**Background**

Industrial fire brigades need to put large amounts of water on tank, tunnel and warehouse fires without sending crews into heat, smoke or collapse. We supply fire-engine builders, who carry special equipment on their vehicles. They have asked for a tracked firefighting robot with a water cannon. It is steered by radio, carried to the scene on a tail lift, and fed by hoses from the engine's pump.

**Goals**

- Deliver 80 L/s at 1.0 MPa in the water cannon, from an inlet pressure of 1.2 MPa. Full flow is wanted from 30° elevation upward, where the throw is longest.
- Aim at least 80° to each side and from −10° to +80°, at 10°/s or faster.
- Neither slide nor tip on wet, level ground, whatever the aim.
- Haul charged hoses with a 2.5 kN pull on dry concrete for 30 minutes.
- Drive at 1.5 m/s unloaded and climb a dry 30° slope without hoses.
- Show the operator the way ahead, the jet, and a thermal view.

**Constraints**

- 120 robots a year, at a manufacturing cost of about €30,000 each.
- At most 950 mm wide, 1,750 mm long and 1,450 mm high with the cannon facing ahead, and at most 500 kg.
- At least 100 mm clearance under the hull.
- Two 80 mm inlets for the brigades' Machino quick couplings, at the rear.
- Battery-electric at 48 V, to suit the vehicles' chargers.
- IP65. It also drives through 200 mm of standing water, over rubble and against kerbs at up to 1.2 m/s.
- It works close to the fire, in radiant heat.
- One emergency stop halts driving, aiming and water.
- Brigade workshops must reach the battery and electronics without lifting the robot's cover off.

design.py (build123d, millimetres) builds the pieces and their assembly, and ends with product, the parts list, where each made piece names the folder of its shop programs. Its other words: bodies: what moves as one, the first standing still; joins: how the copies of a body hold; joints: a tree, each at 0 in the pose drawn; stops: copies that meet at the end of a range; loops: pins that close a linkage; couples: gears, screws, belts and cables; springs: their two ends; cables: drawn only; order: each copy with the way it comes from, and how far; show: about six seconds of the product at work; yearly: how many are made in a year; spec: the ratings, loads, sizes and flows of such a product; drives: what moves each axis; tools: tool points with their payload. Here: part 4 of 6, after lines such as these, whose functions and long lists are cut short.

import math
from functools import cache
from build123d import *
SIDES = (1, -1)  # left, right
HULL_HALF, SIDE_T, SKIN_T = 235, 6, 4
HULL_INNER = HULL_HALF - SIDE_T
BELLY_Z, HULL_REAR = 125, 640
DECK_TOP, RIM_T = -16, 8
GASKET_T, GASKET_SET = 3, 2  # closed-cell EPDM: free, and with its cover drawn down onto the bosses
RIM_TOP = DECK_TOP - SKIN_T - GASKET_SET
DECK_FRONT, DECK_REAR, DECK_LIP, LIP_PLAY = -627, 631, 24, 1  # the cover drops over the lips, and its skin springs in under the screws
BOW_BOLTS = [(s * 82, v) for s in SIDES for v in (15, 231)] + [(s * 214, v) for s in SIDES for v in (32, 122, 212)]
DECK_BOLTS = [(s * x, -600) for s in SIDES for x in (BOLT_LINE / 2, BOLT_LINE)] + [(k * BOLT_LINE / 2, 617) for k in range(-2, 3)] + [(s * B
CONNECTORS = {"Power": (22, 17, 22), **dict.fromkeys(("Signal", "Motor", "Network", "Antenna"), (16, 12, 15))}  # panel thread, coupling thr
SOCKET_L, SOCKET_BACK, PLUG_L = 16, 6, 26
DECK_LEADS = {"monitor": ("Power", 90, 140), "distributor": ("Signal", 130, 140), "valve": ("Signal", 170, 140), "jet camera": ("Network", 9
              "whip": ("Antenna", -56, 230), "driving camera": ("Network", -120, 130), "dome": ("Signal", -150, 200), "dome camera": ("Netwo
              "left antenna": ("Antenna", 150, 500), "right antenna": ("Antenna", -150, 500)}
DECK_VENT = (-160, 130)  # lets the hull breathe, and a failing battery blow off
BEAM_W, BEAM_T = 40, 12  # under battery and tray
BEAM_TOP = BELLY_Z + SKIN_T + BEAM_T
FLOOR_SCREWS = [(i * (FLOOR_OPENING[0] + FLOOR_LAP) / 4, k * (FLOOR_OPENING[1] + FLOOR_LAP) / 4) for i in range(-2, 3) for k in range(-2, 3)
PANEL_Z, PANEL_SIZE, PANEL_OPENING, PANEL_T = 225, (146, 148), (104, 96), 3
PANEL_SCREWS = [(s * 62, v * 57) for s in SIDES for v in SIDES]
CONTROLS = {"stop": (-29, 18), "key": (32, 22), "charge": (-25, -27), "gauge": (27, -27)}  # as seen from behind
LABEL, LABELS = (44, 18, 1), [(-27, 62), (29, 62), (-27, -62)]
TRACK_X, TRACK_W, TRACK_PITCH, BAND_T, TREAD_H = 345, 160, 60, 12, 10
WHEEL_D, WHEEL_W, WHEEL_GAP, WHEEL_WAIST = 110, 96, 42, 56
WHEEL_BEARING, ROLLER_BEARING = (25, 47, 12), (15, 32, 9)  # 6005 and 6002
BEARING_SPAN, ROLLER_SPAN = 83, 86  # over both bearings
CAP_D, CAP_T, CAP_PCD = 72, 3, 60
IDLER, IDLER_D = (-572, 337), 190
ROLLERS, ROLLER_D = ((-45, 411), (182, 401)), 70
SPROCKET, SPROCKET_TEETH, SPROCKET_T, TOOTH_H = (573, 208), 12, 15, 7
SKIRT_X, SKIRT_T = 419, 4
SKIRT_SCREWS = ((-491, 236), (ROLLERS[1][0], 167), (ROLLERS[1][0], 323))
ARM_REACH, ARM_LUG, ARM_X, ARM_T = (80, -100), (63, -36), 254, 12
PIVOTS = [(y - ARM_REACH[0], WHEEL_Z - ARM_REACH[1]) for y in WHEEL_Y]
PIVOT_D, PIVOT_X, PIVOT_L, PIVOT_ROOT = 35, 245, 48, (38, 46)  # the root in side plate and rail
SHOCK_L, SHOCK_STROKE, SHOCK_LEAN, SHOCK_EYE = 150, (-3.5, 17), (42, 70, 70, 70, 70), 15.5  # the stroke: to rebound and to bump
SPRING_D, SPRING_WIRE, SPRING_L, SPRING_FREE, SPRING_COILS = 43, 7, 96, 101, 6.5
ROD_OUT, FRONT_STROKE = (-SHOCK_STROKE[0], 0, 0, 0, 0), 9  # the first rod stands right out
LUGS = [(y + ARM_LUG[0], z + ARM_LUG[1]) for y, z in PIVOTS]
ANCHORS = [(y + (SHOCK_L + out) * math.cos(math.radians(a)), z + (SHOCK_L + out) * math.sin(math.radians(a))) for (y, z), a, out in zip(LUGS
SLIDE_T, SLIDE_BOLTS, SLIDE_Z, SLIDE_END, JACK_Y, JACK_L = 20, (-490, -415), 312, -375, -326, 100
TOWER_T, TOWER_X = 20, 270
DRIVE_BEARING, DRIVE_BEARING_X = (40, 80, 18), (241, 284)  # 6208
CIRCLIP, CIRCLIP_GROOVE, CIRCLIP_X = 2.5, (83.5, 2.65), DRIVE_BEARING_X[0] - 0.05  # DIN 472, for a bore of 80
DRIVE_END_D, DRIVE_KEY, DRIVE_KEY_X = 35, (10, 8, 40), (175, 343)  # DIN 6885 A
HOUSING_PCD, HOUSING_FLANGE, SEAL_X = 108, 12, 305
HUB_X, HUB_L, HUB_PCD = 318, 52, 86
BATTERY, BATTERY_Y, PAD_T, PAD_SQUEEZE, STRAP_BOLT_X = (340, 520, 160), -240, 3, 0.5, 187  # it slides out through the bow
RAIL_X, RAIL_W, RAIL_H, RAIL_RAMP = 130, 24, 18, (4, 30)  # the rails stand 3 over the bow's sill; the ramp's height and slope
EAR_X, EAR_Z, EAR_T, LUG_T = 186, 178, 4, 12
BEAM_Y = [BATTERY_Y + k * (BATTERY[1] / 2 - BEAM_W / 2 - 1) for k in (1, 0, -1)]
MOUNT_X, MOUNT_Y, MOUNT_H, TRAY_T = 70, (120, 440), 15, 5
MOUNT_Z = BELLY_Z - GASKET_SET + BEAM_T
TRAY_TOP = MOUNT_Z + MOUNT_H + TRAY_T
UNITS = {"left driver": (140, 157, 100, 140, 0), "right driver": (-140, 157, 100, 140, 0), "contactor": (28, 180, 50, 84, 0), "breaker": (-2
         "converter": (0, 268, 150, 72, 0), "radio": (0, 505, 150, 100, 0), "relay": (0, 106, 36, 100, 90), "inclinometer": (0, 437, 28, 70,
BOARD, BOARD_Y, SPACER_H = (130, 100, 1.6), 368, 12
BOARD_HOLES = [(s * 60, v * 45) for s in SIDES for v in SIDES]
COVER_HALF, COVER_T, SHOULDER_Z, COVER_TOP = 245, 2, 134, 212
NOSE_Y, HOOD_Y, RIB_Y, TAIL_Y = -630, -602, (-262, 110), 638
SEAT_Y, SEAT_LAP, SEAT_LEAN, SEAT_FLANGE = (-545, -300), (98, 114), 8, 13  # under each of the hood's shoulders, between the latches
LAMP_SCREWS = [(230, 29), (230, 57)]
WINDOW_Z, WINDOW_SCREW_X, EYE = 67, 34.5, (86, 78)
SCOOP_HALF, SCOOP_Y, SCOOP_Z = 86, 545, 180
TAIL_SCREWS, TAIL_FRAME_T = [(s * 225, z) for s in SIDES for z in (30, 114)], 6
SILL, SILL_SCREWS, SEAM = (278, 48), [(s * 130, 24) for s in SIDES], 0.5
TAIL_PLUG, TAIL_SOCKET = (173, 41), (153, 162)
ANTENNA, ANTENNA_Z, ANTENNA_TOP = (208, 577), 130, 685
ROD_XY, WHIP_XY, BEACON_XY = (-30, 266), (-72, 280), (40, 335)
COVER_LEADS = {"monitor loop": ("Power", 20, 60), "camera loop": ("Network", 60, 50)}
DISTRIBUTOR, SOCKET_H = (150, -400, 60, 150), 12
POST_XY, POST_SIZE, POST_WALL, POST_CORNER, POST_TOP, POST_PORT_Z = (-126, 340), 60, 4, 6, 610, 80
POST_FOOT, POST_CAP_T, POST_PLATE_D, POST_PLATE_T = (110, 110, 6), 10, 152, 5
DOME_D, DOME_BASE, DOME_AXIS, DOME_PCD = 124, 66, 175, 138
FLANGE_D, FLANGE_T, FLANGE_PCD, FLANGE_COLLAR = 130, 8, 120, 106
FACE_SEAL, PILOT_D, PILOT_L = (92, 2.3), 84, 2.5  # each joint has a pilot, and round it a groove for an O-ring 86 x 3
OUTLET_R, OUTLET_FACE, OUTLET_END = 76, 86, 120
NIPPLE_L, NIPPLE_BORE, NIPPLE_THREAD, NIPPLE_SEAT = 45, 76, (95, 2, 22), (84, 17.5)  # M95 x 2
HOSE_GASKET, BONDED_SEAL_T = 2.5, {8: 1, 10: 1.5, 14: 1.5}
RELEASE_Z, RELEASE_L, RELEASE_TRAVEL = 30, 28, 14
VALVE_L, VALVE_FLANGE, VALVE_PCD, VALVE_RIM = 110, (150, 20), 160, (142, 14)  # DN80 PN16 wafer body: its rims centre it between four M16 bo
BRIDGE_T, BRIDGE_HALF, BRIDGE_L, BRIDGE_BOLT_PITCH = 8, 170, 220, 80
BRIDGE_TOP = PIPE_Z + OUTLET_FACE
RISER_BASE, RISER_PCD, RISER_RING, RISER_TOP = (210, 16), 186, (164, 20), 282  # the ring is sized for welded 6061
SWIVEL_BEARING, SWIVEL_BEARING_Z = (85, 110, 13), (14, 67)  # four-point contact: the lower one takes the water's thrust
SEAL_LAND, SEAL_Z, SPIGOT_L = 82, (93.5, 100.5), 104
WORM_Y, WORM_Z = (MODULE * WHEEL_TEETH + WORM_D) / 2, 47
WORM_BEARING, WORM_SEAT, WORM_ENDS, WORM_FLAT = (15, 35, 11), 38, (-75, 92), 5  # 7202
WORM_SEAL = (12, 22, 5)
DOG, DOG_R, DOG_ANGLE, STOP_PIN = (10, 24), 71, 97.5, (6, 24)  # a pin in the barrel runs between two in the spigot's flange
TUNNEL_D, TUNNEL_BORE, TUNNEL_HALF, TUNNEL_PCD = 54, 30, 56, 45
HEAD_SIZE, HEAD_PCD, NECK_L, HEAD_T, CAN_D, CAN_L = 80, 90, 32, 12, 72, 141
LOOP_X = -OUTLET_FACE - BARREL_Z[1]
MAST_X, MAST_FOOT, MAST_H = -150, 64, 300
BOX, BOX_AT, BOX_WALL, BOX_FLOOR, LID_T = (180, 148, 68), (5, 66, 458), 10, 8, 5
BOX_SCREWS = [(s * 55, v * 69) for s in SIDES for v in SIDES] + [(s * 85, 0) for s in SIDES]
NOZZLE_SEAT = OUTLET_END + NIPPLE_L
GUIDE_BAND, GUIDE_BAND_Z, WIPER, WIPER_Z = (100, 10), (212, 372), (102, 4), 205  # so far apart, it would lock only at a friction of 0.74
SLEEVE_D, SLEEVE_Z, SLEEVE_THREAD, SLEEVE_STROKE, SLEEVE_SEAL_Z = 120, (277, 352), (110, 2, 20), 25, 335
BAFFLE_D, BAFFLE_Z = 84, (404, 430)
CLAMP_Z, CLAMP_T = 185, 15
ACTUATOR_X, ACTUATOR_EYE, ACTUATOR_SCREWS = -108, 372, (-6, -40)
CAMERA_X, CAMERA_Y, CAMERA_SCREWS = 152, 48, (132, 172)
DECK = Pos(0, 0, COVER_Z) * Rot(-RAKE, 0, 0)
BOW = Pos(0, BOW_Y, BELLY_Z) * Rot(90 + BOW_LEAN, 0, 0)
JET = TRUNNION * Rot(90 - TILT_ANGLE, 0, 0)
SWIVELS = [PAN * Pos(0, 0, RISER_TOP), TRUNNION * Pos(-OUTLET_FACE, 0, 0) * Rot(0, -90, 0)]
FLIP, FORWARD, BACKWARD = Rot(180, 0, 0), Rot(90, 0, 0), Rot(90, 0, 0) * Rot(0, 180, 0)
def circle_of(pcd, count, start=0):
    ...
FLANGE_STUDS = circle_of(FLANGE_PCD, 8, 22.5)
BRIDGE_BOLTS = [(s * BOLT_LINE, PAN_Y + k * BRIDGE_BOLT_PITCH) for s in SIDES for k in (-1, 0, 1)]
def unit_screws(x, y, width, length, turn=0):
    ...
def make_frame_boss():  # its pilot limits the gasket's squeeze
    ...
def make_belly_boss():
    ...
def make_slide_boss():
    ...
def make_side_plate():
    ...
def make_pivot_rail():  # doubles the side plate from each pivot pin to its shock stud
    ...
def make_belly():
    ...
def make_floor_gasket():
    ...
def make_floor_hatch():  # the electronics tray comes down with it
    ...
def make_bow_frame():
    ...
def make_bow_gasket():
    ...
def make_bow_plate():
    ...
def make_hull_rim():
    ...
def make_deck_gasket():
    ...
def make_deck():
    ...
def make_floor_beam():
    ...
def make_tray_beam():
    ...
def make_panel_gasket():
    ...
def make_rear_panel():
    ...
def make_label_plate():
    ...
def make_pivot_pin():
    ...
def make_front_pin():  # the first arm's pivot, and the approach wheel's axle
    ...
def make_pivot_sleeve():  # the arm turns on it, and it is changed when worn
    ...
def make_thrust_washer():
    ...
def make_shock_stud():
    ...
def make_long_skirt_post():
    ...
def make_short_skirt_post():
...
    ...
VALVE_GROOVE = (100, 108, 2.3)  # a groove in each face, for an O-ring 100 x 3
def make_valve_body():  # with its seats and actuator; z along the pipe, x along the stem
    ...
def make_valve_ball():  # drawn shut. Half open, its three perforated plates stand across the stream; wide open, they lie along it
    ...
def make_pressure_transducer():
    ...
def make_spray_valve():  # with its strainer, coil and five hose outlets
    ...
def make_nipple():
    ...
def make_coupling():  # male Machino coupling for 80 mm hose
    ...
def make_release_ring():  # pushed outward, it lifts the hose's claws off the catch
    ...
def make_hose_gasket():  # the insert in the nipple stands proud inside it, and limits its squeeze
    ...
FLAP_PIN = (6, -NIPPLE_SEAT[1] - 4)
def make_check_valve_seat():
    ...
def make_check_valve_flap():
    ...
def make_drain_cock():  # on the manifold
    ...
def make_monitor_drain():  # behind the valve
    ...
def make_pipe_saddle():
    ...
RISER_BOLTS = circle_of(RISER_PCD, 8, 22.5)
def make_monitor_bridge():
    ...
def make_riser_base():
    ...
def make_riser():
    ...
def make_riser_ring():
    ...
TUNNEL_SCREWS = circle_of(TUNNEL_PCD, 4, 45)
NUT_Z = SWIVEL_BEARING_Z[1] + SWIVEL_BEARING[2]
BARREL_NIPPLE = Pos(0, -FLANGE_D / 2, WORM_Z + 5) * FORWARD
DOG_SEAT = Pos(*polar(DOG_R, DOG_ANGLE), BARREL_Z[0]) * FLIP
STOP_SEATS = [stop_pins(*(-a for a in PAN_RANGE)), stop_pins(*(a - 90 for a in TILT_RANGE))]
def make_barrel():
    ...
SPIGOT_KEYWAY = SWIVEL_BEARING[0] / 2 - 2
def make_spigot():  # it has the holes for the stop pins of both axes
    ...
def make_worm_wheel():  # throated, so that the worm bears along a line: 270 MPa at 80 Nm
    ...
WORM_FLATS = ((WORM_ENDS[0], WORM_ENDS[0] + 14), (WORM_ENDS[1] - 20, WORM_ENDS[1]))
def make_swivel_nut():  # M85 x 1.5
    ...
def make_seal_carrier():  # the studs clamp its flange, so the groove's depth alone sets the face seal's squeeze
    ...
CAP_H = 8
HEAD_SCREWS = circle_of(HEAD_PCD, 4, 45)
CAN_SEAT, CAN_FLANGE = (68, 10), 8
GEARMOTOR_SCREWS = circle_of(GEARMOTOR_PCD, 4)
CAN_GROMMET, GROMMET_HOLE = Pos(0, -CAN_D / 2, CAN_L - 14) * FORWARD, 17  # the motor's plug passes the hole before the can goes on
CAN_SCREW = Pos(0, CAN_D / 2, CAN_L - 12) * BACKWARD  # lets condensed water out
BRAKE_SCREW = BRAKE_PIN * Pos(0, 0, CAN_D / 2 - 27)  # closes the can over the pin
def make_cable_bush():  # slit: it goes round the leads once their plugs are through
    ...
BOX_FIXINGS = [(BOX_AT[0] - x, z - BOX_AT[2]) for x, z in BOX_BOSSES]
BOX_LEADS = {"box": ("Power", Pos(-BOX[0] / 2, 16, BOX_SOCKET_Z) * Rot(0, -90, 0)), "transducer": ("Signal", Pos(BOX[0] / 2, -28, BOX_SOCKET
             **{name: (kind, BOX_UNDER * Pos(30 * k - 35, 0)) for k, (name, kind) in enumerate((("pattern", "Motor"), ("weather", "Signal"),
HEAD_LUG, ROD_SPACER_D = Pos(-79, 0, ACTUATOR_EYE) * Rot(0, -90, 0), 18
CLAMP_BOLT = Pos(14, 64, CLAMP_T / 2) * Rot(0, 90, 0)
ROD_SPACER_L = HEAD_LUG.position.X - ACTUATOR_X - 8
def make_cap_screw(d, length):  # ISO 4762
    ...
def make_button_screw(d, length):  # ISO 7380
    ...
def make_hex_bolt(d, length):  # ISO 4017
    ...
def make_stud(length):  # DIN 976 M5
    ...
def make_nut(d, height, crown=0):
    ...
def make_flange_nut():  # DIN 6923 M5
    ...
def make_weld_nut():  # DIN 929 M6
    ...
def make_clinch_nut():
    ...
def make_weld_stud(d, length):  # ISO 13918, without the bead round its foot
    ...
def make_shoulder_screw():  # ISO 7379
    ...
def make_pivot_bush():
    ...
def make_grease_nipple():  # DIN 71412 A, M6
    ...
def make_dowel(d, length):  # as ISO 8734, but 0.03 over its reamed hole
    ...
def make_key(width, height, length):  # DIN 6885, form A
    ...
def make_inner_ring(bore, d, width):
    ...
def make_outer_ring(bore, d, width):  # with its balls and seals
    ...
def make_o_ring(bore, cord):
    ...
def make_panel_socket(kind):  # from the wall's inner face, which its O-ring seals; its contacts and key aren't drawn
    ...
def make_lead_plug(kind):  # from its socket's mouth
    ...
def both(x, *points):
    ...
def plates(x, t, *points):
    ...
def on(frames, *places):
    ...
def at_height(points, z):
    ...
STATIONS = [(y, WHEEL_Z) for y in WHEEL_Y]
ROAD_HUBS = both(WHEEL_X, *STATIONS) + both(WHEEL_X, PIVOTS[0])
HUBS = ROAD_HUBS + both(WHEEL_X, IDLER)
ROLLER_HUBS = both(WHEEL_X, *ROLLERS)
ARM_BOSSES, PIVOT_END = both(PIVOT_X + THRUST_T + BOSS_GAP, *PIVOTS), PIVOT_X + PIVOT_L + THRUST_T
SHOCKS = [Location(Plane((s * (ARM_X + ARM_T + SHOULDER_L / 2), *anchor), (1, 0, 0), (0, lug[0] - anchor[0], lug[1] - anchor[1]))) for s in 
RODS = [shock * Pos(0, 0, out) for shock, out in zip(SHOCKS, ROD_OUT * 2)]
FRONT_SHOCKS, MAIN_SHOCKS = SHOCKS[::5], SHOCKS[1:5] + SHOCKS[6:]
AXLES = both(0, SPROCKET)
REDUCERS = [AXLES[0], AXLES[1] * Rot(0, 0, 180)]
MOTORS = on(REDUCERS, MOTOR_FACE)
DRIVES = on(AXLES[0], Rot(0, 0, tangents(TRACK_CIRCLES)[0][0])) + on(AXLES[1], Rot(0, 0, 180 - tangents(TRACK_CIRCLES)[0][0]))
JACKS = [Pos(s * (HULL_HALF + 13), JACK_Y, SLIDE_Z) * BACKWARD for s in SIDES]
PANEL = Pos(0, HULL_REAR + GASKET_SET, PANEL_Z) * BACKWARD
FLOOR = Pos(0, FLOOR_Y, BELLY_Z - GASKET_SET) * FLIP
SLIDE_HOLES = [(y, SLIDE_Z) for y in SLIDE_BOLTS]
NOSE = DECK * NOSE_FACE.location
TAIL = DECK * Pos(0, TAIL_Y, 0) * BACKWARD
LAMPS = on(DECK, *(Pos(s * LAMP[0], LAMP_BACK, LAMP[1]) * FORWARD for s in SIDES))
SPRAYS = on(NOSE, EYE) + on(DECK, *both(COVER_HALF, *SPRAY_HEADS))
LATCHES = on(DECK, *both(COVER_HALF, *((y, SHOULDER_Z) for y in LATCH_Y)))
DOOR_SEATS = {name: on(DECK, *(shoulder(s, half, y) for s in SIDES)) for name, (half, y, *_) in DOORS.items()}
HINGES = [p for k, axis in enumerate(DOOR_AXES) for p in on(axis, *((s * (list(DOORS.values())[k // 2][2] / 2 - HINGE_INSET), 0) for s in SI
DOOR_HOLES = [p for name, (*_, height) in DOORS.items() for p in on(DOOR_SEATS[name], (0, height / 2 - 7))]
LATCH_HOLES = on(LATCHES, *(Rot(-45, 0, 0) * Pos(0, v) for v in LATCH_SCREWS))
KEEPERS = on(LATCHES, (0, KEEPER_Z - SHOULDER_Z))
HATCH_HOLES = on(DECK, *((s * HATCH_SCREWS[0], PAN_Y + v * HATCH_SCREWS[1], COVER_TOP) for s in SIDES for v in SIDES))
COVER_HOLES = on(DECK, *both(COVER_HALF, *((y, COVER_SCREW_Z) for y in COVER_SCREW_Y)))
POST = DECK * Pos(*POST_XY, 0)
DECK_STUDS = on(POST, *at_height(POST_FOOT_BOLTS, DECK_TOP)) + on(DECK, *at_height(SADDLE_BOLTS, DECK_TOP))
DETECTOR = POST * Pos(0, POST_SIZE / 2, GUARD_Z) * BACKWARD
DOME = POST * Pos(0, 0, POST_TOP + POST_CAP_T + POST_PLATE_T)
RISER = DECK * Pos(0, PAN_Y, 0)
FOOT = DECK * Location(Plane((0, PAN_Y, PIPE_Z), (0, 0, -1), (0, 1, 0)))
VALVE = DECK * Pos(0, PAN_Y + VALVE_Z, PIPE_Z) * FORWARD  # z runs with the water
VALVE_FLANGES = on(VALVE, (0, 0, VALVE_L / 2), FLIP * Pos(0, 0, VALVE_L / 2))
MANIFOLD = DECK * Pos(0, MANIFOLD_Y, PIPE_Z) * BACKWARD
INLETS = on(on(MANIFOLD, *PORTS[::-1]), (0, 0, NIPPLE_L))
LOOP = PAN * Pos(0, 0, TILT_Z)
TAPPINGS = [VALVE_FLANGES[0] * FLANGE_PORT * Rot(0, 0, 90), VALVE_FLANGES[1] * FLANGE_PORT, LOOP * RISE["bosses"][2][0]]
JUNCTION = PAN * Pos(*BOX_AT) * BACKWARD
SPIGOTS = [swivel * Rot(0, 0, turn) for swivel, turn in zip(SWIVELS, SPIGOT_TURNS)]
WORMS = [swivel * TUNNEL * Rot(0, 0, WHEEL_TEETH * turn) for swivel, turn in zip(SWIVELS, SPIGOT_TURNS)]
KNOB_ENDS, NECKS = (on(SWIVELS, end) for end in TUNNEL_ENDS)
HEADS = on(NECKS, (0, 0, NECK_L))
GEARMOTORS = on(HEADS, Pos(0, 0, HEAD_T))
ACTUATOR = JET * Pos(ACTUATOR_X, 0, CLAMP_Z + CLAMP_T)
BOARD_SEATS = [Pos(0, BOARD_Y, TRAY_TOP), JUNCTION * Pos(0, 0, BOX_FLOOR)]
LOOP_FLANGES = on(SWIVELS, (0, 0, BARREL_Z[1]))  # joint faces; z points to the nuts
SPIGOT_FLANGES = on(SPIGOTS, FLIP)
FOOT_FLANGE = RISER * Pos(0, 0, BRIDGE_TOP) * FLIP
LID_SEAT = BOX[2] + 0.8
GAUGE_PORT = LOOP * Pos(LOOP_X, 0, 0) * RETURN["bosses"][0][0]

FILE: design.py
FUSE_BOX = Pos(0, BATTERY_Y, BATTERY_Z) * FUSE_SEAT
BULKHEADS = {**{name: (kind, DECK * Pos(x, y, DECK_TOP - SKIN_T), SKIN_T) for name, (kind, x, y) in DECK_LEADS.items()},  # kind, place on the wall's inner face, wall
             **{name: (kind, DECK * Pos(x, y, COVER_TOP - COVER_T), COVER_T) for name, (kind, x, y) in COVER_LEADS.items()},
             **{name: (kind, JUNCTION * place * Pos(0, 0, -BOX_WALL), BOX_WALL) for name, (kind, place) in BOX_LEADS.items()}}
SEATS = {kind: [place for same, place, _ in BULKHEADS.values() if same == kind] for kind in CONNECTORS}


def socket_nut(kind):
    return "Power nut" if kind == "Power" else "Socket nut"


AT = {
    "Side plate": plates(HULL_INNER, SIDE_T), "Belly": [Pos()], "Bow frame": on(BOW, (0, 0, -RIM_T)), "Hull rim": on(DECK, (0, 0, RIM_TOP - RIM_T)),
    "Floor beam": [Pos(0, y, BELLY_Z + SKIN_T) for y in BEAM_Y], "Pivot rail": plates(HULL_HALF, PIVOT_X - HULL_HALF),
    "Frame boss": on(BOW, *at_height(BOW_BOLTS, GASKET_SET)) + on(DECK, *at_height(DECK_BOLTS + BRIDGE_BOLTS, RIM_TOP + GASKET_SET)),
    "Belly boss": on(FLOOR, *FLOOR_SCREWS) + on(PANEL, *PANEL_SCREWS), "Slide boss": both(HULL_HALF - 0.5, *SLIDE_HOLES),
    "Pivot pin": both(HULL_HALF, *PIVOTS[1:]), "Front pin": both(HULL_HALF, PIVOTS[0]), "Shock stud": both(HULL_HALF, *ANCHORS),
    "Long skirt post": both(HULL_HALF, *SKIRT_SCREWS[:2]), "Short skirt post": both(TOWER_X, SKIRT_SCREWS[2]),
    "Roller tower": on(both(HULL_HALF, *ROLLERS), Rot(0, -90, 0)), "Roller axle": both(TOWER_X, *ROLLERS),
    "Jack lug": [JACKS[0] * Rot(0, 0, 180), JACKS[1]],
    "Bow gasket": [BOW], "Bow plate": on(BOW, (0, 0, GASKET_SET)), "Bow bolt": on(BOW, *at_height(BOW_BOLTS, GASKET_SET + SKIN_T)),
    "Floor gasket": on(FLOOR, (0, 0, -GASKET_SET)), "Floor hatch": [FLOOR], "Floor screw": on(FLOOR, *at_height(FLOOR_SCREWS, SKIN_T)), "Tray beam": [Pos(0, y, MOUNT_Z - BEAM_T) for y in MOUNT_Y],
    "Deck gasket": on(DECK, (0, 0, RIM_TOP)), "Deck": [DECK], "Deck bolt": on(DECK, *at_height(DECK_BOLTS, DECK_TOP)),
    **{f"{kind} socket": seats for kind, seats in SEATS.items()}, **{f"{kind} plug": on(seats, (0, 0, SOCKET_L)) for kind, seats in SEATS.items()},
    **{nut: [place * Pos(0, 0, wall) for kind, place, wall in BULKHEADS.values() if socket_nut(kind) == nut] for nut in ("Power nut", "Socket nut")},
    "Hull vent": on(DECK, (*DECK_VENT, DECK_TOP)),
    "Gland nut": on(DECK, Pos(*DECK_VENT, DECK_TOP - SKIN_T) * FLIP), "Weld nut": on(COVER_HOLES, Pos(0, 0, -COVER_T - LIP_PLAY - SKIN_T) * FLIP),
    "Deck stud": DECK_STUDS, "Stud nut": on(DECK_STUDS[:4], (0, 0, POST_FOOT[2])) + on(DECK_STUDS[4:], (0, 0, 5)),
    "Panel gasket": on(PANEL, (0, 0, -GASKET_SET)), "Rear panel": [PANEL], "Panel screw": on(PANEL, *at_height(PANEL_SCREWS, PANEL_T)),
    **{name: on(PANEL, (*CONTROLS[key], PANEL_T)) for name, key in (("Stop button", "stop"), ("Key switch", "key"), ("Charge socket", "charge"), ("Battery gauge", "gauge"))},
    "Label plate": on(PANEL, *at_height(LABELS, PANEL_T)), "Panel nut": on(on(PANEL, *CONTROLS.values()), FLIP),

    "Swing arm": plates(ARM_X, ARM_T, *PIVOTS), "Arm boss": ARM_BOSSES, "Pivot bush": on(ARM_BOSSES, FLIP, (0, 0, BOSS_L)), "Pivot nipple": on(ARM_BOSSES, BOSS_NIPPLE),
    "Pivot seal": on(ARM_BOSSES, (0, 0, -BOSS_GAP / 2), (0, 0, BOSS_L + BOSS_GAP / 2)), "Pivot sleeve": both(PIVOT_X, *PIVOTS), "Thrust washer": both(PIVOT_X + PIVOT_L, *PIVOTS),
    "Pivot washer": both(PIVOT_END, *PIVOTS[1:]), "Pivot screw": both(PIVOT_END + 2.5, *PIVOTS[1:]), "Thrust shim": both(PIVOT_END, PIVOTS[0]),
    "Wheel axle": both(ARM_X + ARM_T, *STATIONS), "Shock body": SHOCKS, "Shock rod": RODS, "Spring retainer": on(RODS, (0, 0, SPRING_Z + SPRING_L)),
    "Coil spring": on(MAIN_SHOCKS, (0, 0, SPRING_Z)), "Bump buffer": on(MAIN_SHOCKS, (0, 0, SHOCK_TUBE + SHOCK_STROKE[1])),
    "Front spring": on(FRONT_SHOCKS, (0, 0, SPRING_Z)), "Front buffer": on(FRONT_SHOCKS, (0, 0, SHOCK_TUBE + FRONT_STROKE)),
    "Upper shock screw": both(ARM_X + ARM_T, *ANCHORS), "Lower shock screw": both(ARM_X + ARM_T, *LUGS),
    "Road wheel": ROAD_HUBS, "Idler": HUBS[12:], "Wheel spacer": on(HUBS, (0, 0, WHEEL_BEARING[2])),
    **dict.fromkeys(("Wheel bearing inner", "Wheel bearing outer"), on(HUBS, (0, 0, 0), (0, 0, BEARING_SPAN - WHEEL_BEARING[2]))),
    "Axle washer": on(HUBS, (0, 0, BEARING_SPAN)), "Axle screw": on(HUBS, (0, 0, BEARING_SPAN + 2.5)),
    "Hub cap": on(HUBS, (0, 0, WHEEL_W - CAP_T)), "Hub cap screw": on(HUBS, *at_height(CAP_SCREWS, WHEEL_W)),
    "Idler slide": plates(HULL_HALF, SLIDE_T, IDLER), "Idler axle": both(HULL_HALF + SLIDE_T, IDLER),
    "Idler rib": [Location(Plane((s * (HULL_HALF + SLIDE_T), *IDLER), (0, 1, 0), (0, 0, -s))) for s in SIDES],
    "Slide washer": both(HULL_HALF + SLIDE_T, *SLIDE_HOLES), "Slide bolt": both(HULL_HALF + SLIDE_T + 2.5, *SLIDE_HOLES),
    "Jack screw": on(JACKS, (0, 0, SLIDE_END + JACK_L - JACK_Y)), "Jack nut": on(JACKS, (0, 0, 15)),
    "Top roller": ROLLER_HUBS, "Roller spacer": on(ROLLER_HUBS, (0, 0, ROLLER_BEARING[2])),
    **dict.fromkeys(("Roller bearing inner", "Roller bearing outer"), on(ROLLER_HUBS, (0, 0, 0), (0, 0, ROLLER_SPAN - ROLLER_BEARING[2]))),
    "Roller washer": on(ROLLER_HUBS, (0, 0, ROLLER_SPAN)), "Roller screw": on(ROLLER_HUBS, (0, 0, ROLLER_SPAN + 1.6)),

    "Track": [Pos(s * TRACK_X, 0, 0) for s in SIDES], "Skirt": plates(SKIRT_X, SKIRT_T), "Skirt screw": both(SKIRT_X + SKIRT_T, *SKIRT_SCREWS),

    "Shaft housing": AXLES, "Housing seal": on(AXLES, (0, 0, HULL_HALF + 0.75)), "Shaft seal": on(AXLES, (0, 0, SEAL_X)),
    "Housing screw seal": on(AXLES, *at_height(HOUSING_BOLTS, HULL_HALF + HOUSING_FLANGE)), "Housing screw": on(AXLES, *at_height(HOUSING_BOLTS, HULL_HALF + HOUSING_FLANGE + BONDED_SEAL_T[8])),
    **dict.fromkeys(("Drive bearing inner", "Drive bearing outer"), on(AXLES, *((0, 0, x) for x in DRIVE_BEARING_X))),
    **dict.fromkeys(("Drive shaft", "Sprocket hub", "Reducer output"), DRIVES),
    "Drive key": on(DRIVES, *(Plane.YZ.shift_origin((0, 0, x)).offset(DRIVE_END_D / 2 - 5).location for x in DRIVE_KEY_X)),
    "Sprocket": on(DRIVES, (0, 0, TRACK_X - SPROCKET_T / 2)), "Sprocket bolt": on(DRIVES, *at_height(circle_of(HUB_PCD, 6, 30), TRACK_X + SPROCKET_T / 2)),
    "Shaft washer": on(DRIVES, (0, 0, HUB_X + HUB_L)), "Shaft screw": on(DRIVES, (0, 0, HUB_X + HUB_L + 6)),
    "Bearing spacer": on(AXLES, (0, 0, DRIVE_BEARING_X[0] + DRIVE_BEARING[2])), "Housing circlip": on(AXLES, (0, 0, CIRCLIP_X - CIRCLIP)),
    "Reducer case": REDUCERS, **dict.fromkeys(("Reducer input", "Drive stator", "Drive rotor"), MOTORS), "Motor screw": on(MOTORS, *at_height(MOTOR_BOLTS, 12)),

    "Battery": [Pos(0, BATTERY_Y, BATTERY_Z)], "Battery pad": [Pos(0, BEAM_Y[0] - 4, STRAP_TOP - PAD_T)], "Battery strap": [Pos(0, BEAM_Y[0], BEAM_TOP)],
    "Battery rail": [Pos(s * RAIL_X, BATTERY_Y, BEAM_TOP) for s in SIDES], "Rail screw": [Pos(s * RAIL_X, y, BATTERY_Z - RAIL_SINK[1]) for s in SIDES for y in BEAM_Y],
    "Rail sleeve": [Pos(s * RAIL_X, y, BEAM_TOP) for s in SIDES for y in BEAM_Y],
    "Battery lug": [Pos(EAR_X, BATTERY_FRONT + EAR_T + LUG_T, EAR_Z) * FORWARD, Pos(-EAR_X, BATTERY_FRONT + EAR_T, EAR_Z) * BACKWARD], "Battery screw": [Pos(s * EAR_X, BATTERY_FRONT, EAR_Z) * FORWARD for s in SIDES],
    "Strap screw": [Pos(s * STRAP_BOLT_X, BEAM_Y[0], BEAM_TOP + 2) for s in SIDES],
    "Rubber mount": on(Pos(0, 0, MOUNT_Z), *MOUNTS), "Tray": [Pos(0, 0, TRAY_TOP - TRAY_T)], "Tray screw": on(Pos(0, 0, TRAY_TOP), *MOUNTS),
    **{name: [Pos(*UNITS[key][:2], TRAY_TOP) * Rot(0, 0, UNITS[key][4]) for key in keys] for name, *keys in (
        ("Traction driver", "left driver", "right driver"), ("Contactor", "contactor"), ("Breaker", "breaker"), ("Minus bar", "minus bar"), ("Converter", "converter"), ("Radio", "radio"),
        ("Stop relay", "relay"), ("Inclinometer", "inclinometer"))},
    "Unit screw": [Pos(*p, TRAY_TOP + 4) for unit in UNITS.values() for p in unit_screws(*unit)],
    "Main fuse": [FUSE_BOX], "Fuse screw": on(FUSE_BOX, *at_height(FUSE_SCREWS, 4)),
    "Board spacer": on(BOARD_SEATS, *BOARD_HOLES), "Control board": on(BOARD_SEATS, (0, 0, SPACER_H)), "Board screw": on(BOARD_SEATS, *at_height(BOARD_HOLES, SPACER_H + BOARD[2])),
    "Distributor": on(DECK, (*DISTRIBUTOR[:2], DECK_TOP)), **{name: on(DECK, *at_height(unit_screws(*DISTRIBUTOR), DECK_TOP + z)) for name, z in (("Distributor stud", 0), ("Distributor nut", 4))},

    **dict.fromkeys(("Nose", "Hood", "Waist", "Rear shell", "Left lamp pocket", "Right lamp pocket", "Pipe saddle"), [DECK]),
    "Front wall": on(DECK, *plates(COVER_HALF - COVER_T, COVER_T)), "Hood seat": on(DECK, *(Pos(0, sum(SEAT_Y) / 2) * Rot(0, 0, a) for a in (0, 180))),
    "Nose gusset": [DECK * Location(Plane((s * COVER_HALF, 0, SHOULDER_Z + 0.3), (0, 1, 0), (1, 0, s))) * Pos(0, 0, -COVER_T * (s > 0)) for s in SIDES],
    "Cover rib": on(DECK, *(Pos(0, y, 0) * BACKWARD for y in RIB_Y)), "Scoop cheek": on(DECK, *plates(SCOOP_HALF, COVER_T)),
    "Tail frame": on(TAIL, (0, 0, -TAIL_FRAME_T)), "Tail": [TAIL], "Tail screw": on(TAIL, *at_height(TAIL_SCREWS, COVER_T)),
    "Tail sill": [TAIL], "Sill screw": on(TAIL, *at_height(SILL_SCREWS, COVER_T)),
    "Tail plug": on(TAIL, *((s * TAIL_PLUG[0], TAIL_PLUG[1]) for s in SIDES)), "Tail socket": on(TAIL, *((s * TAIL_SOCKET[0], TAIL_SOCKET[1], COVER_T) for s in SIDES)),
    "Antenna bracket": on(DECK, Pos(*ANTENNA, ANTENNA_Z - 6), Pos(-ANTENNA[0], ANTENNA[1], ANTENNA_Z) * Rot(0, 180, 0)),
    "Antenna": on(DECK, *((s * ANTENNA[0], ANTENNA[1], ANTENNA_Z) for s in SIDES)),
    "Cover screw": COVER_HOLES, "Clinch nut": on(DOOR_HOLES + HATCH_HOLES + KEEPERS + LATCH_HOLES, Pos(0, 0, -COVER_T) * FLIP),
    "Waist door": DOOR_SEATS["waist"], "Rear door": DOOR_SEATS["rear"], "Rating plate": on(DOOR_SEATS["rear"][0], (0, -6, COVER_T)),
    "Hinge foot": HINGES, "Hinge leaf": HINGES, "Door screw": on(DOOR_HOLES, (0, 0, COVER_T)),
    "Latch": LATCHES, "Latch screw": on(LATCH_HOLES, (0, 0, 2)), "Latch keeper": KEEPERS, "Keeper screw": on(KEEPERS, (0, 0, 7)),
    "Hatch half": on(RISER, *(Pos(0, 0, COVER_TOP) * Rot(0, 0, a) for a in (0, 180))),
    "Hatch screw": on(HATCH_HOLES, (0, 0, COVER_T)),
    "Headlight": LAMPS, "Headlight lens": LAMPS, "Lamp nut": on(LAMPS, Pos(0, 0, -4) * FLIP),
    "Pocket screw": on(NOSE, *((s * x, z) for s in SIDES for x, z in LAMP_SCREWS)), "Pocket nut": on(NOSE, *(Pos(s * x, z, -COVER_T - 10) * FLIP for s in SIDES for x, z in LAMP_SCREWS)),
    "Range sensor": on(NOSE, (0, WINDOW_Z)), "Range sensor screw": on(NOSE, *(Pos(s * WINDOW_SCREW_X, WINDOW_Z, -COVER_T) * FLIP for s in SIDES)),
    **dict.fromkeys(("Driving camera", "Camera glass"), on(NOSE, (-EYE[0], EYE[1]))), "Camera nut": on(NOSE, Pos(-EYE[0], EYE[1], -COVER_T) * FLIP),
    "Spray head": SPRAYS, "Spray nut": on(SPRAYS, Pos(0, 0, -COVER_T) * FLIP),
    **{name: on(DECK, (*p, COVER_TOP)) for name, p in (("Short antenna", ROD_XY), ("Whip antenna", WHIP_XY), ("Beacon base", BEACON_XY), ("Beacon lens", BEACON_XY))},
    "Roof nut": on(DECK, *(Pos(*p, COVER_TOP - COVER_T) * FLIP for p in (ROD_XY, WHIP_XY, BEACON_XY))),

    "Post foot": on(POST, (0, 0, DECK_TOP)), "Post": on(POST, (0, 0, DECK_TOP + POST_FOOT[2])), "Post cap": on(POST, (0, 0, POST_TOP)),
    "Dome plate": on(DOME, (0, 0, -POST_PLATE_T)), "Dome plate screw": on(DOME, *POST_CAP_SCREWS), "Dome screw": on(DOME, *at_height(circle_of(DOME_PCD, 4), 6)),
    "Cable bush": [DOME, POST * Pos(0, -POST_SIZE / 2, DECK_TOP + POST_FOOT[2] + POST_PORT_Z) * FORWARD], "Dome base": [DOME], "Dome yoke": [DOME], "Dome head": on(DOME, (0, 0, DOME_AXIS)),
    "Dome lens": on(DOME, Pos(0, 0, DOME_AXIS) * Rot(90 - DOME_LENSES[0][0], 0, 0) * Pos(0, 0, DOME_D / 2 - DOME_LENSES[0][2] - 4)),
    "Gas detector": [DETECTOR], "Detector screw": on(DETECTOR, *at_height(DETECTOR_SCREWS, 4)),
    "Detector guard": on(DETECTOR, (0, 0, DETECTOR_H + COVER_T)), "Guard screw": on(DETECTOR, *at_height(GUARD_SCREWS, DETECTOR_H + COVER_T)),

    "Elbow": [FOOT, JET], "Feed pipe": on(FOOT, (0, 0, FEED_Z)), "Manifold": [MANIFOLD], "Port seal": [MANIFOLD * DRAIN, GAUGE_PORT], "Drain cock": on(MANIFOLD * DRAIN, (0, 0, BONDED_SEAL_T[14])),
    **dict.fromkeys(("Valve body", "Valve ball"), [VALVE]), "Valve flange": VALVE_FLANGES, "Valve seal": on(VALVE_FLANGES, (0, 0, -VALVE_GROOVE[2] / 2)), "Valve washer": on(VALVE_FLANGES, *at_height(VALVE_BOLTS, VALVE_FLANGE[1])),
    **{name: on(flange, *at_height(VALVE_BOLTS, VALVE_FLANGE[1] + 3)) for name, flange in zip(("Valve nut", "Valve bolt"), VALVE_FLANGES)}, "Tapping seal": TAPPINGS,
    **{name: on(tapping, (0, 0, BONDED_SEAL_T[10])) for name, tapping in zip(("Monitor drain", "Spray valve", "Pressure transducer"), TAPPINGS)},
    "Nipple": on(INLETS, (0, 0, -NIPPLE_L)) + on(JET, (0, 0, OUTLET_END)),
    "Hose gasket": on(INLETS + on(JET, (0, 0, NOZZLE_SEAT)), (0, 0, -0.25)), "Coupling": INLETS, "Release ring": on(INLETS, (0, 0, RELEASE_Z)), "Check valve seat": INLETS,
    "Check valve flap": on(INLETS, *(Rot(0, 0, a) * Pos(0, 0, FLAP_PIN[1] + 2) for a in (0, 180))),
    "Monitor bridge": [RISER], "Bridge bolt": on(DECK, *at_height(BRIDGE_BOLTS, DECK_TOP + BRIDGE_T)),
    "Riser base": on(RISER, (0, 0, BRIDGE_TOP)), "Riser": on(RISER, (0, 0, BRIDGE_TOP + RISER_BASE[1])), "Riser ring": on(SPIGOTS[0], (0, 0, -RISER_RING[1])),
    "Riser bolt": on(RISER, *at_height(RISER_BOLTS, BRIDGE_TOP + RISER_BASE[1])),
    "Long stud": on(LOOP_FLANGES + [FOOT_FLANGE], *at_height(FLANGE_STUDS, 15)), "Ring stud": on(SPIGOT_FLANGES[0], *at_height(FLANGE_STUDS, RISER_RING[1] + 7)), "Short stud": on(SPIGOT_FLANGES[1], *at_height(FLANGE_STUDS, 15)),
    "Flange nut": on(LOOP_FLANGES + [FOOT_FLANGE, SPIGOT_FLANGES[0] * Pos(0, 0, RISER_RING[1] - FLANGE_T), SPIGOT_FLANGES[1]], *at_height(FLANGE_STUDS, FLANGE_T)),
    "Face seal": on(LOOP_FLANGES + [FOOT_FLANGE] + SPIGOT_FLANGES, (0, 0, -FACE_SEAL[1] / 2)),

    "Barrel": SWIVELS, "Seal carrier": SWIVELS, "Spigot": SPIGOTS, "Worm wheel": SPIGOTS, "Swivel nut": on(SWIVELS, (0, 0, NUT_Z)),
    **dict.fromkeys(("Swivel bearing inner", "Swivel bearing outer"), on(SWIVELS, *((0, 0, z) for z in SWIVEL_BEARING_Z))),
    "Swivel seal": on(SWIVELS, *((0, 0, z) for z in SEAL_Z)), "Swivel key": on(SPIGOTS, Pos(0, -SPIGOT_KEYWAY, WORM_Z) * FORWARD),
    "Worm": WORMS, **dict.fromkeys(("Worm bearing inner", "Worm bearing outer"), on(WORMS, (0, 0, WORM_SEAT), FLIP * Pos(0, 0, WORM_SEAT))),
    "Dog": on(SWIVELS, DOG_SEAT * Pos(0, 0, 8 - DOG[1])), "Stop pin": [spigot * seat * Pos(0, 0, -STOP_PIN[1] / 2) for spigot, seats in zip(SPIGOTS, STOP_SEATS) for seat in seats],
    "Barrel nipple": on(SWIVELS, BARREL_NIPPLE), "Worm seal": on(KNOB_ENDS, (0, 0, CAP_H - WORM_SEAL[2])),
    "Worm cap": KNOB_ENDS, "Worm cap screw": on(KNOB_ENDS, *at_height(TUNNEL_SCREWS, CAP_H)),
    "Hand knob": on(WORMS, (0, 0, WORM_FLATS[1][0])), "Knob screw": on(WORMS, (0, 0, WORM_FLATS[1][0] + 24)),
    "Worm coupling": on(WORMS, (0, 0, WORM_FLATS[0][1] - 30)),
    "Motor neck": NECKS, "Neck screw": on(NECKS, *at_height(TUNNEL_SCREWS, NECK_L - 8)),
    "Motor plate": HEADS, "Head screw": on(HEADS, *at_height(HEAD_SCREWS, HEAD_T + CAN_FLANGE)), "Gearmotor screw": on(HEADS, *(Pos(*p, 6) * FLIP for p in GEARMOTOR_SCREWS)),
    **dict.fromkeys(("Gearmotor case", "Motor can"), GEARMOTORS), "Gearmotor shaft": on(WORMS, FLIP * Pos(0, 0, TUNNEL_HALF + NECK_L + HEAD_T)), "Grommet": on(GEARMOTORS, CAN_GROMMET), "Can screw": on(GEARMOTORS, CAN_SCREW, BRAKE_SCREW),
    "Rise elbow": [LOOP], "Return bend": on(LOOP, (LOOP_X, 0, 0)), "Pressure gauge": on(GAUGE_PORT, (0, 0, BONDED_SEAL_T[14])), "Weather sensor": on(LOOP, (MAST_X, 0, MAST_FOOT)),
    "Junction box": [JUNCTION], "Box bolt seal": on(JUNCTION, *at_height(BOX_FIXINGS, BOX_FLOOR)), "Box bolt": on(JUNCTION, *at_height(BOX_FIXINGS, BOX_FLOOR + BONDED_SEAL_T[8])),
    "Box gasket": on(JUNCTION, (0, 0, BOX[2])), "Box lid": on(JUNCTION, (0, 0, LID_SEAT)), "Lid screw": on(JUNCTION, *at_height(BOX_SCREWS, LID_SEAT + LID_T)),

    **dict.fromkeys(("Nozzle body", "Nozzle sleeve", "Nozzle head", "Stem", "Baffle"), [JET]), "Sleeve seal": on(JET, (0, 0, SLEEVE_SEAL_Z)),
    "Guide band": on(JET, *((0, 0, z) for z in GUIDE_BAND_Z)), "Wiper": on(JET, (0, 0, WIPER_Z)),
    "Spider": on(JET, (0, 0, NOZZLE_SEAT - NIPPLE_SEAT[1])), "Stem nut": on(JET, Pos(0, 0, NOZZLE_SEAT - NIPPLE_SEAT[1]) * FLIP), "Baffle nut": on(JET, (0, 0, BAFFLE_Z[1] - 2)),
    "Camera arm": on(JET, (0, 0, CLAMP_Z)), "Clamp screw": on(JET, Pos(0, 0, CLAMP_Z) * CLAMP_BOLT),
    "Actuator case": [ACTUATOR], "Actuator rod": [ACTUATOR], "Actuator screw": on(JET, *(Pos(ACTUATOR_X, y, CLAMP_Z) * FLIP for y in ACTUATOR_SCREWS)),
    "Rod spacer": on(JET, HEAD_LUG), "Rod screw": on(JET, HEAD_LUG * Pos(0, 0, ROD_SPACER_L + 16)),
    **dict.fromkeys(("Jet camera", "Jet camera face"), on(JET, (CAMERA_X, CAMERA_Y, CLAMP_Z))), "Camera screw": on(JET, *((x, 0, CLAMP_Z + CLAMP_T) for x in CAMERA_SCREWS)),
}


def placed(name, piece):
    return [place * piece for place in AT[name]]


if __name__ == "__main__":
    assembly = Compound(children=[
        *placed("Side plate", make_side_plate()),  # Side plate
        *placed("Belly", make_belly()),  # Belly
        *placed("Bow frame", make_bow_frame()),  # Bow frame
        *placed("Hull rim", make_hull_rim()),  # Hull rim
        *placed("Floor beam", make_floor_beam()),  # Floor beam
        *placed("Pivot rail", make_pivot_rail()),  # Pivot rail
        *placed("Frame boss", make_frame_boss()),  # Frame boss
        *placed("Belly boss", make_belly_boss()),  # Belly boss
        *placed("Slide boss", make_slide_boss()),  # Slide boss
        *placed("Pivot pin", make_pivot_pin()),  # Pivot pin
        *placed("Front pin", make_front_pin()),  # Front pin
        *placed("Shock stud", make_shock_stud()),  # Shock stud
        *placed("Long skirt post", make_long_skirt_post()),  # Long skirt post
        *placed("Short skirt post", make_short_skirt_post()),  # Short skirt post
        *placed("Roller tower", make_roller_tower()),  # Roller tower
        *placed("Roller axle", make_roller_axle()),  # Roller axle
        *placed("Jack lug", make_jack_lug()),  # Jack lug
        *placed("Bow gasket", make_bow_gasket()),  # Bow gasket
        *placed("Bow plate", make_bow_plate()),  # Bow plate
        *placed("Bow bolt", make_hex_bolt(8, 16)),  # Bow bolt
        *placed("Floor gasket", make_floor_gasket()),  # Floor gasket
        *placed("Floor hatch", make_floor_hatch()),  # Floor hatch
        *placed("Floor screw", make_button_screw(6, 12)),  # Floor screw
        *placed("Tray beam", make_tray_beam()),  # Tray beam
        *placed("Deck gasket", make_deck_gasket()),  # Deck gasket
        *placed("Deck", make_deck()),  # Deck
        *placed("Deck bolt", make_hex_bolt(8, 16)),  # Deck bolt
        *placed("Power socket", make_panel_socket("Power")),  # Power socket
        *placed("Power plug", make_lead_plug("Power")),  # Power plug
        *placed("Signal socket", make_panel_socket("Signal")),  # Signal socket
        *placed("Signal plug", make_lead_plug("Signal")),  # Signal plug
        *placed("Motor socket", make_panel_socket("Motor")),  # Motor socket
        *placed("Motor plug", make_lead_plug("Motor")),  # Motor plug
        *placed("Network socket", make_panel_socket("Network")),  # Network socket
        *placed("Network plug", make_lead_plug("Network")),  # Network plug
        *placed("Antenna socket", make_panel_socket("Antenna")),  # Antenna socket
        *placed("Antenna plug", make_lead_plug("Antenna")),  # Antenna plug
        *placed("Power nut", make_nut(22, 5)),  # Power nut
        *placed("Socket nut", make_nut(16, 3)),  # Socket nut
        *placed("Hull vent", make_hull_vent()),  # Hull vent
        *placed("Gland nut", make_nut(16, 3)),  # Gland nut
        *placed("Weld nut", make_weld_nut()),  # Weld nut
        *placed("Deck stud", make_weld_stud(8, 16)),  # Deck stud
        *placed("Stud nut", make_nut(8, 6.8, 9.2)),  # Stud nut
        *placed("Panel gasket", make_panel_gasket()),  # Panel gasket
        *placed("Rear panel", make_rear_panel()),  # Rear panel
        *placed("Panel screw", make_button_screw(6, 12)),  # Panel screw
        *placed("Stop button", make_stop_button()),  # Stop button
        *placed("Key switch", make_key_switch()),  # Key switch
        *placed("Charge socket", make_charge_socket()),  # Charge socket
        *placed("Battery gauge", make_battery_gauge()),  # Battery gauge
        *placed("Label plate", make_label_plate()),  # Label plate
        *placed("Panel nut", make_nut(22, 5)),  # Panel nut
        *placed("Swing arm", make_swing_arm()),  # Swing arm
        *placed("Arm boss", make_arm_boss()),  # Arm boss
        *placed("Pivot bush", make_pivot_bush()),  # Pivot bush
        *placed("Pivot nipple", make_grease_nipple()),  # Pivot nipple
        *placed("Pivot seal", make_o_ring(48, 2.65)),  # Pivot seal
        *placed("Pivot sleeve", make_pivot_sleeve()),  # Pivot sleeve
        *placed("Thrust washer", make_thrust_washer()),  # Thrust washer
        *placed("Pivot washer", ring(10.5, 30, 2.5)),  # Pivot washer
        *placed("Pivot screw", make_hex_bolt(10, 20)),  # Pivot screw
        *placed("Thrust shim", ring(25.1, 35, 2)),  # Thrust shim
        *placed("Wheel axle", make_wheel_axle()),  # Wheel axle
        *placed("Shock body", make_shock_body()),  # Shock body
        *placed("Shock rod", make_shock_rod()),  # Shock rod
        *placed("Bump buffer", make_bump_buffer()),  # Bump buffer
        *placed("Coil spring", make_coil_spring()),  # Coil spring
        *placed("Front buffer", make_front_buffer()),  # Front buffer
        *placed("Front spring", make_front_spring()),  # Front spring
        *placed("Spring retainer", make_spring_retainer()),  # Spring retainer
        *placed("Upper shock screw", make_shoulder_screw()),  # Upper shock screw
        *placed("Lower shock screw", make_shoulder_screw()),  # Lower shock screw
        *placed("Road wheel", make_road_wheel()),  # Road wheel
        *placed("Idler", make_idler()),  # Idler
        *placed("Wheel spacer", make_wheel_spacer()),  # Wheel spacer
        *placed("Wheel bearing inner", make_inner_ring(*WHEEL_BEARING)),  # Wheel bearing inner
        *placed("Wheel bearing outer", make_outer_ring(*WHEEL_BEARING)),  # Wheel bearing outer
        *placed("Axle washer", ring(10.5, 30, 2.5)),  # Axle washer
        *placed("Axle screw", make_hex_bolt(10, 20)),  # Axle screw
        *placed("Hub cap", make_hub_cap()),  # Hub cap
        *placed("Hub cap screw", make_button_screw(5, 12)),  # Hub cap screw
        *placed("Idler slide", make_idler_slide()),  # Idler slide
        *placed("Idler axle", make_idler_axle()),  # Idler axle
        *placed("Idler rib", make_idler_rib()),  # Idler rib
        *placed("Slide washer", ring(13, 24, 2.5)),  # Slide washer
        *placed("Slide bolt", make_hex_bolt(12, 40)),  # Slide bolt
        *placed("Jack screw", make_hex_bolt(12, JACK_L)),  # Jack screw
        *placed("Jack nut", make_nut(12, 6)),  # Jack nut
        *placed("Top roller", make_top_roller()),  # Top roller
        *placed("Roller spacer", make_roller_spacer()),  # Roller spacer
        *placed("Roller bearing inner", make_inner_ring(*ROLLER_BEARING)),  # Roller bearing inner
        *placed("Roller bearing outer", make_outer_ring(*ROLLER_BEARING)),  # Roller bearing outer
        *placed("Roller washer", ring(6.4, 18, 1.6)),  # Roller washer
        *placed("Roller screw", make_cap_screw(6, 12)),  # Roller screw
        *placed("Track", make_track()),  # Track
        *placed("Skirt", make_skirt()),  # Skirt
        *placed("Skirt screw", make_button_screw(6, 12)),  # Skirt screw
        *placed("Shaft housing", make_shaft_housing()),  # Shaft housing
        *placed("Housing seal", make_o_ring(120, 2)),  # Housing seal
        *placed("Shaft seal", make_shaft_seal()),  # Shaft seal
        *placed("Housing screw seal", ring(8.7, 14, BONDED_SEAL_T[8])),  # Housing screw seal
        *placed("Housing screw", make_cap_screw(8, 35)),  # Housing screw
        *placed("Drive bearing inner", make_inner_ring(*DRIVE_BEARING)),  # Drive bearing inner
        *placed("Drive bearing outer", make_outer_ring(*DRIVE_BEARING)),  # Drive bearing outer
        *placed("Drive shaft", make_drive_shaft()),  # Drive shaft
        *placed("Sprocket hub", make_sprocket_hub()),  # Sprocket hub
        *placed("Reducer output", make_reducer_output()),  # Reducer output
        *placed("Drive key", make_key(*DRIVE_KEY)),  # Drive key
        *placed("Sprocket", make_sprocket()),  # Sprocket
        *placed("Sprocket bolt", make_hex_bolt(10, 30)),  # Sprocket bolt
        *placed("Shaft washer", make_shaft_washer()),  # Shaft washer
        *placed("Shaft screw", make_hex_bolt(12, 30)),  # Shaft screw
        *placed("Bearing spacer", make_bearing_spacer()),  # Bearing spacer
        *placed("Housing circlip", make_circlip()),  # Housing circlip
        *placed("Reducer case", make_reducer_case()),  # Reducer case
        *placed("Reducer input", make_reducer_input()),  # Reducer input
        *placed("Drive stator", make_drive_stator()),  # Drive stator
        *placed("Drive rotor", make_drive_rotor()),  # Drive rotor
        *placed("Motor screw", make_cap_screw(8, 25)),  # Motor screw
        *placed("Battery", make_battery()),  # Battery
        *placed("Battery pad", make_battery_pad()),  # Battery pad
        *placed("Battery strap", make_battery_strap()),  # Battery strap
        *placed("Battery rail", make_battery_rail()),  # Battery rail
        *placed("Rail sleeve", make_rail_sleeve()),  # Rail sleeve
        *placed("Rail screw", make_cap_screw(6, 20)),  # Rail screw
        *placed("Battery lug", make_battery_lug()),  # Battery lug
        *placed("Battery screw", make_hex_bolt(8, 16)),  # Battery screw
        *placed("Strap screw", make_hex_bolt(8, 12)),  # Strap screw
        *placed("Rubber mount", make_rubber_mount()),  # Rubber mount
        *placed("Tray", make_tray()),  # Tray
        *placed("Tray screw", make_cap_screw(6, 12)),  # Tray screw
        *placed("Traction driver", make_traction_driver()),  # Traction driver
        *placed("Contactor", make_contactor()),  # Contactor
        *placed("Main fuse", make_main_fuse()),  # Main fuse
        *placed("Fuse screw", make_cap_screw(4, 10)),  # Fuse screw
        *placed("Breaker", make_breaker()),  # Breaker
        *placed("Minus bar", make_minus_bar()),  # Minus bar
        *placed("Converter", make_converter()),  # Converter
        *placed("Radio", make_radio()),  # Radio
        *placed("Stop relay", make_stop_relay()),  # Stop relay
        *placed("Inclinometer", make_inclinometer()),  # Inclinometer
        *placed("Unit screw", make_cap_screw(4, 10)),  # Unit screw
        *placed("Board spacer", make_board_spacer()),  # Board spacer
        *placed("Control board", make_control_board()),  # Control board
        *placed("Board screw", make_cap_screw(3, 6)),  # Board screw
        *placed("Distributor", make_distributor()),  # Distributor
        *placed("Distributor stud", make_weld_stud(4, 10)),  # Distributor stud
        *placed("Distributor nut", make_nut(4, 3.2, 5)),  # Distributor nut
        *placed("Nose", make_nose()),  # Nose
        *placed("Hood", make_hood()),  # Hood
        *placed("Waist", make_waist()),  # Waist
        *placed("Rear shell", make_rear_shell()),  # Rear shell
        *placed("Left lamp pocket", make_left_lamp_pocket()),  # Left lamp pocket
        *placed("Right lamp pocket", make_right_lamp_pocket()),  # Right lamp pocket
        *placed("Pipe saddle", make_pipe_saddle()),  # Pipe saddle
        *placed("Front wall", make_front_wall()),  # Front wall
        *placed("Hood seat", make_hood_seat()),  # Hood seat
        *placed("Nose gusset", make_nose_gusset()),  # Nose gusset
        *placed("Cover rib", make_cover_rib()),  # Cover rib
        *placed("Scoop cheek", make_scoop_cheek()),  # Scoop cheek
        *placed("Tail frame", make_tail_frame()),  # Tail frame
        *placed("Tail", make_tail()),  # Tail
        *placed("Tail screw", make_button_screw(5, 8)),  # Tail screw
        *placed("Tail sill", make_tail_sill()),  # Tail sill
        *placed("Sill screw", make_button_screw(4, 8)),  # Sill screw
        *placed("Tail plug", make_tail_plug()),  # Tail plug
        *placed("Tail socket", make_tail_socket()),  # Tail socket

        *placed("Antenna bracket", make_antenna_bracket()),  # Antenna bracket
        *placed("Antenna", make_antenna()),  # Antenna
        *placed("Cover screw", make_button_screw(6, 12)),  # Cover screw
        *placed("Clinch nut", make_clinch_nut()),  # Clinch nut
        *placed("Waist door", make_waist_door()),  # Waist door
        *placed("Rear door", make_rear_door()),  # Rear door
        *placed("Rating plate", make_rating_plate()),  # Rating plate
        *placed("Hinge foot", make_hinge_foot()),  # Hinge foot
        *placed("Hinge leaf", make_hinge_leaf()),  # Hinge leaf
        *placed("Door screw", make_button_screw(4, 6)),  # Door screw
        *placed("Latch", make_latch()),  # Latch
        *placed("Latch screw", make_button_screw(4, 6)),  # Latch screw
        *placed("Latch keeper", make_latch_keeper()),  # Latch keeper
        *placed("Keeper screw", make_button_screw(4, 12)),  # Keeper screw
        *placed("Hatch half", make_hatch_half()),  # Hatch half
        *placed("Hatch screw", make_button_screw(4, 6)),  # Hatch screw
        *placed("Headlight", make_headlight()),  # Headlight
        *placed("Headlight lens", make_headlight_lens()),  # Headlight lens
        *placed("Lamp nut", make_nut(16, 8)),  # Lamp nut
        *placed("Pocket screw", make_button_screw(4, 20)),  # Pocket screw
        *placed("Pocket nut", make_nut(4, 3.2, 5)),  # Pocket nut
        *placed("Range sensor", make_range_sensor()),  # Range sensor
        *placed("Range sensor screw", make_button_screw(4, 8)),  # Range sensor screw
        *placed("Driving camera", make_driving_camera()),  # Driving camera
        *placed("Camera glass", make_camera_glass()),  # Camera glass
        *placed("Camera nut", make_nut(22, 5)),  # Camera nut
        *placed("Spray head", make_spray_head()),  # Spray head
        *placed("Spray nut", make_nut(16, 8)),  # Spray nut
        *placed("Short antenna", make_short_antenna()),  # Short antenna
        *placed("Whip antenna", make_whip_antenna()),  # Whip antenna
        *placed("Beacon base", make_beacon_base()),  # Beacon base
        *placed("Beacon lens", make_beacon_lens()),  # Beacon lens
        *placed("Roof nut", make_nut(16, 8)),  # Roof nut
        *placed("Post foot", make_post_foot()),  # Post foot
        *placed("Post", make_post()),  # Post
        *placed("Post cap", make_post_cap()),  # Post cap
        *placed("Dome plate", make_dome_plate()),  # Dome plate
        *placed("Dome plate screw", make_cap_screw(6, 12)),  # Dome plate screw
        *placed("Dome screw", make_cap_screw(5, 12)),  # Dome screw
        *placed("Cable bush", make_cable_bush()),  # Cable bush
        *placed("Dome base", make_dome_base()),  # Dome base
        *placed("Dome yoke", make_dome_yoke()),  # Dome yoke
        *placed("Dome head", make_dome_head()),  # Dome head
        *placed("Dome lens", make_dome_lens()),  # Dome lens
        *placed("Gas detector", make_gas_detector()),  # Gas detector
        *placed("Detector screw", make_cap_screw(4, 8)),  # Detector screw
        *placed("Detector guard", make_detector_guard()),  # Detector guard
        *placed("Guard screw", make_button_screw(4, 10)),  # Guard screw
        *placed("Elbow", make_outlet_elbow()),  # Elbow
        *placed("Feed pipe", make_feed_pipe()),  # Feed pipe
        *placed("Valve flange", make_valve_flange()),  # Valve flange
        *placed("Valve body", make_valve_body()),  # Valve body
        *placed("Valve ball", make_valve_ball()),  # Valve ball
        *placed("Valve seal", make_o_ring(100, 3)),  # Valve seal
        *placed("Valve washer", ring(17, 30, 3)),  # Valve washer
        *placed("Valve bolt", make_hex_bolt(16, VALVE_BOLT_L)),  # Valve bolt
        *placed("Valve nut", make_nut(16, 14.8, 19.6)),  # Valve nut
        *placed("Tapping seal", ring(10.7, 16, BONDED_SEAL_T[10])),  # Tapping seal
        *placed("Pressure transducer", make_pressure_transducer()),  # Pressure transducer
        *placed("Spray valve", make_spray_valve()),  # Spray valve
        *placed("Manifold", make_manifold()),  # Manifold
        *placed("Port seal", ring(14.7, 21, BONDED_SEAL_T[14])),  # Port seal
        *placed("Drain cock", make_drain_cock()),  # Drain cock
        *placed("Monitor drain", make_monitor_drain()),  # Monitor drain
        *placed("Nipple", make_nipple()),  # Nipple
        *placed("Hose gasket", make_hose_gasket()),  # Hose gasket
        *placed("Coupling", make_coupling()),  # Coupling
        *placed("Release ring", make_release_ring()),  # Release ring
        *placed("Check valve seat", make_check_valve_seat()),  # Check valve seat
        *placed("Check valve flap", make_check_valve_flap()),  # Check valve flap
        *placed("Monitor bridge", make_monitor_bridge()),  # Monitor bridge
        *placed("Bridge bolt", make_hex_bolt(8, 25)),  # Bridge bolt
        *placed("Riser base", make_riser_base()),  # Riser base
        *placed("Riser", make_riser()),  # Riser
        *placed("Riser ring", make_riser_ring()),  # Riser ring
        *placed("Riser bolt", make_hex_bolt(8, 25)),  # Riser bolt
        *placed("Long stud", make_stud(35)),  # Long stud
        *placed("Ring stud", make_stud(35)),  # Ring stud
        *placed("Short stud", make_stud(22)),  # Short stud
        *placed("Flange nut", make_flange_nut()),  # Flange nut
        *placed("Face seal", make_o_ring(86, 3)),  # Face seal
        *placed("Barrel", make_barrel()),  # Barrel
        *placed("Dog", make_dowel(*DOG)),  # Dog
        *placed("Stop pin", make_dowel(*STOP_PIN)),  # Stop pin
        *placed("Barrel nipple", make_grease_nipple()),  # Barrel nipple
        *placed("Seal carrier", make_seal_carrier()),  # Seal carrier
        *placed("Spigot", make_spigot()),  # Spigot
        *placed("Worm wheel", make_worm_wheel()),  # Worm wheel
        *placed("Swivel nut", make_swivel_nut()),  # Swivel nut
        *placed("Swivel bearing inner", make_inner_ring(*SWIVEL_BEARING)),  # Swivel bearing inner
        *placed("Swivel bearing outer", make_outer_ring(*SWIVEL_BEARING)),  # Swivel bearing outer
        *placed("Swivel seal", make_o_ring(82, 3)),  # Swivel seal
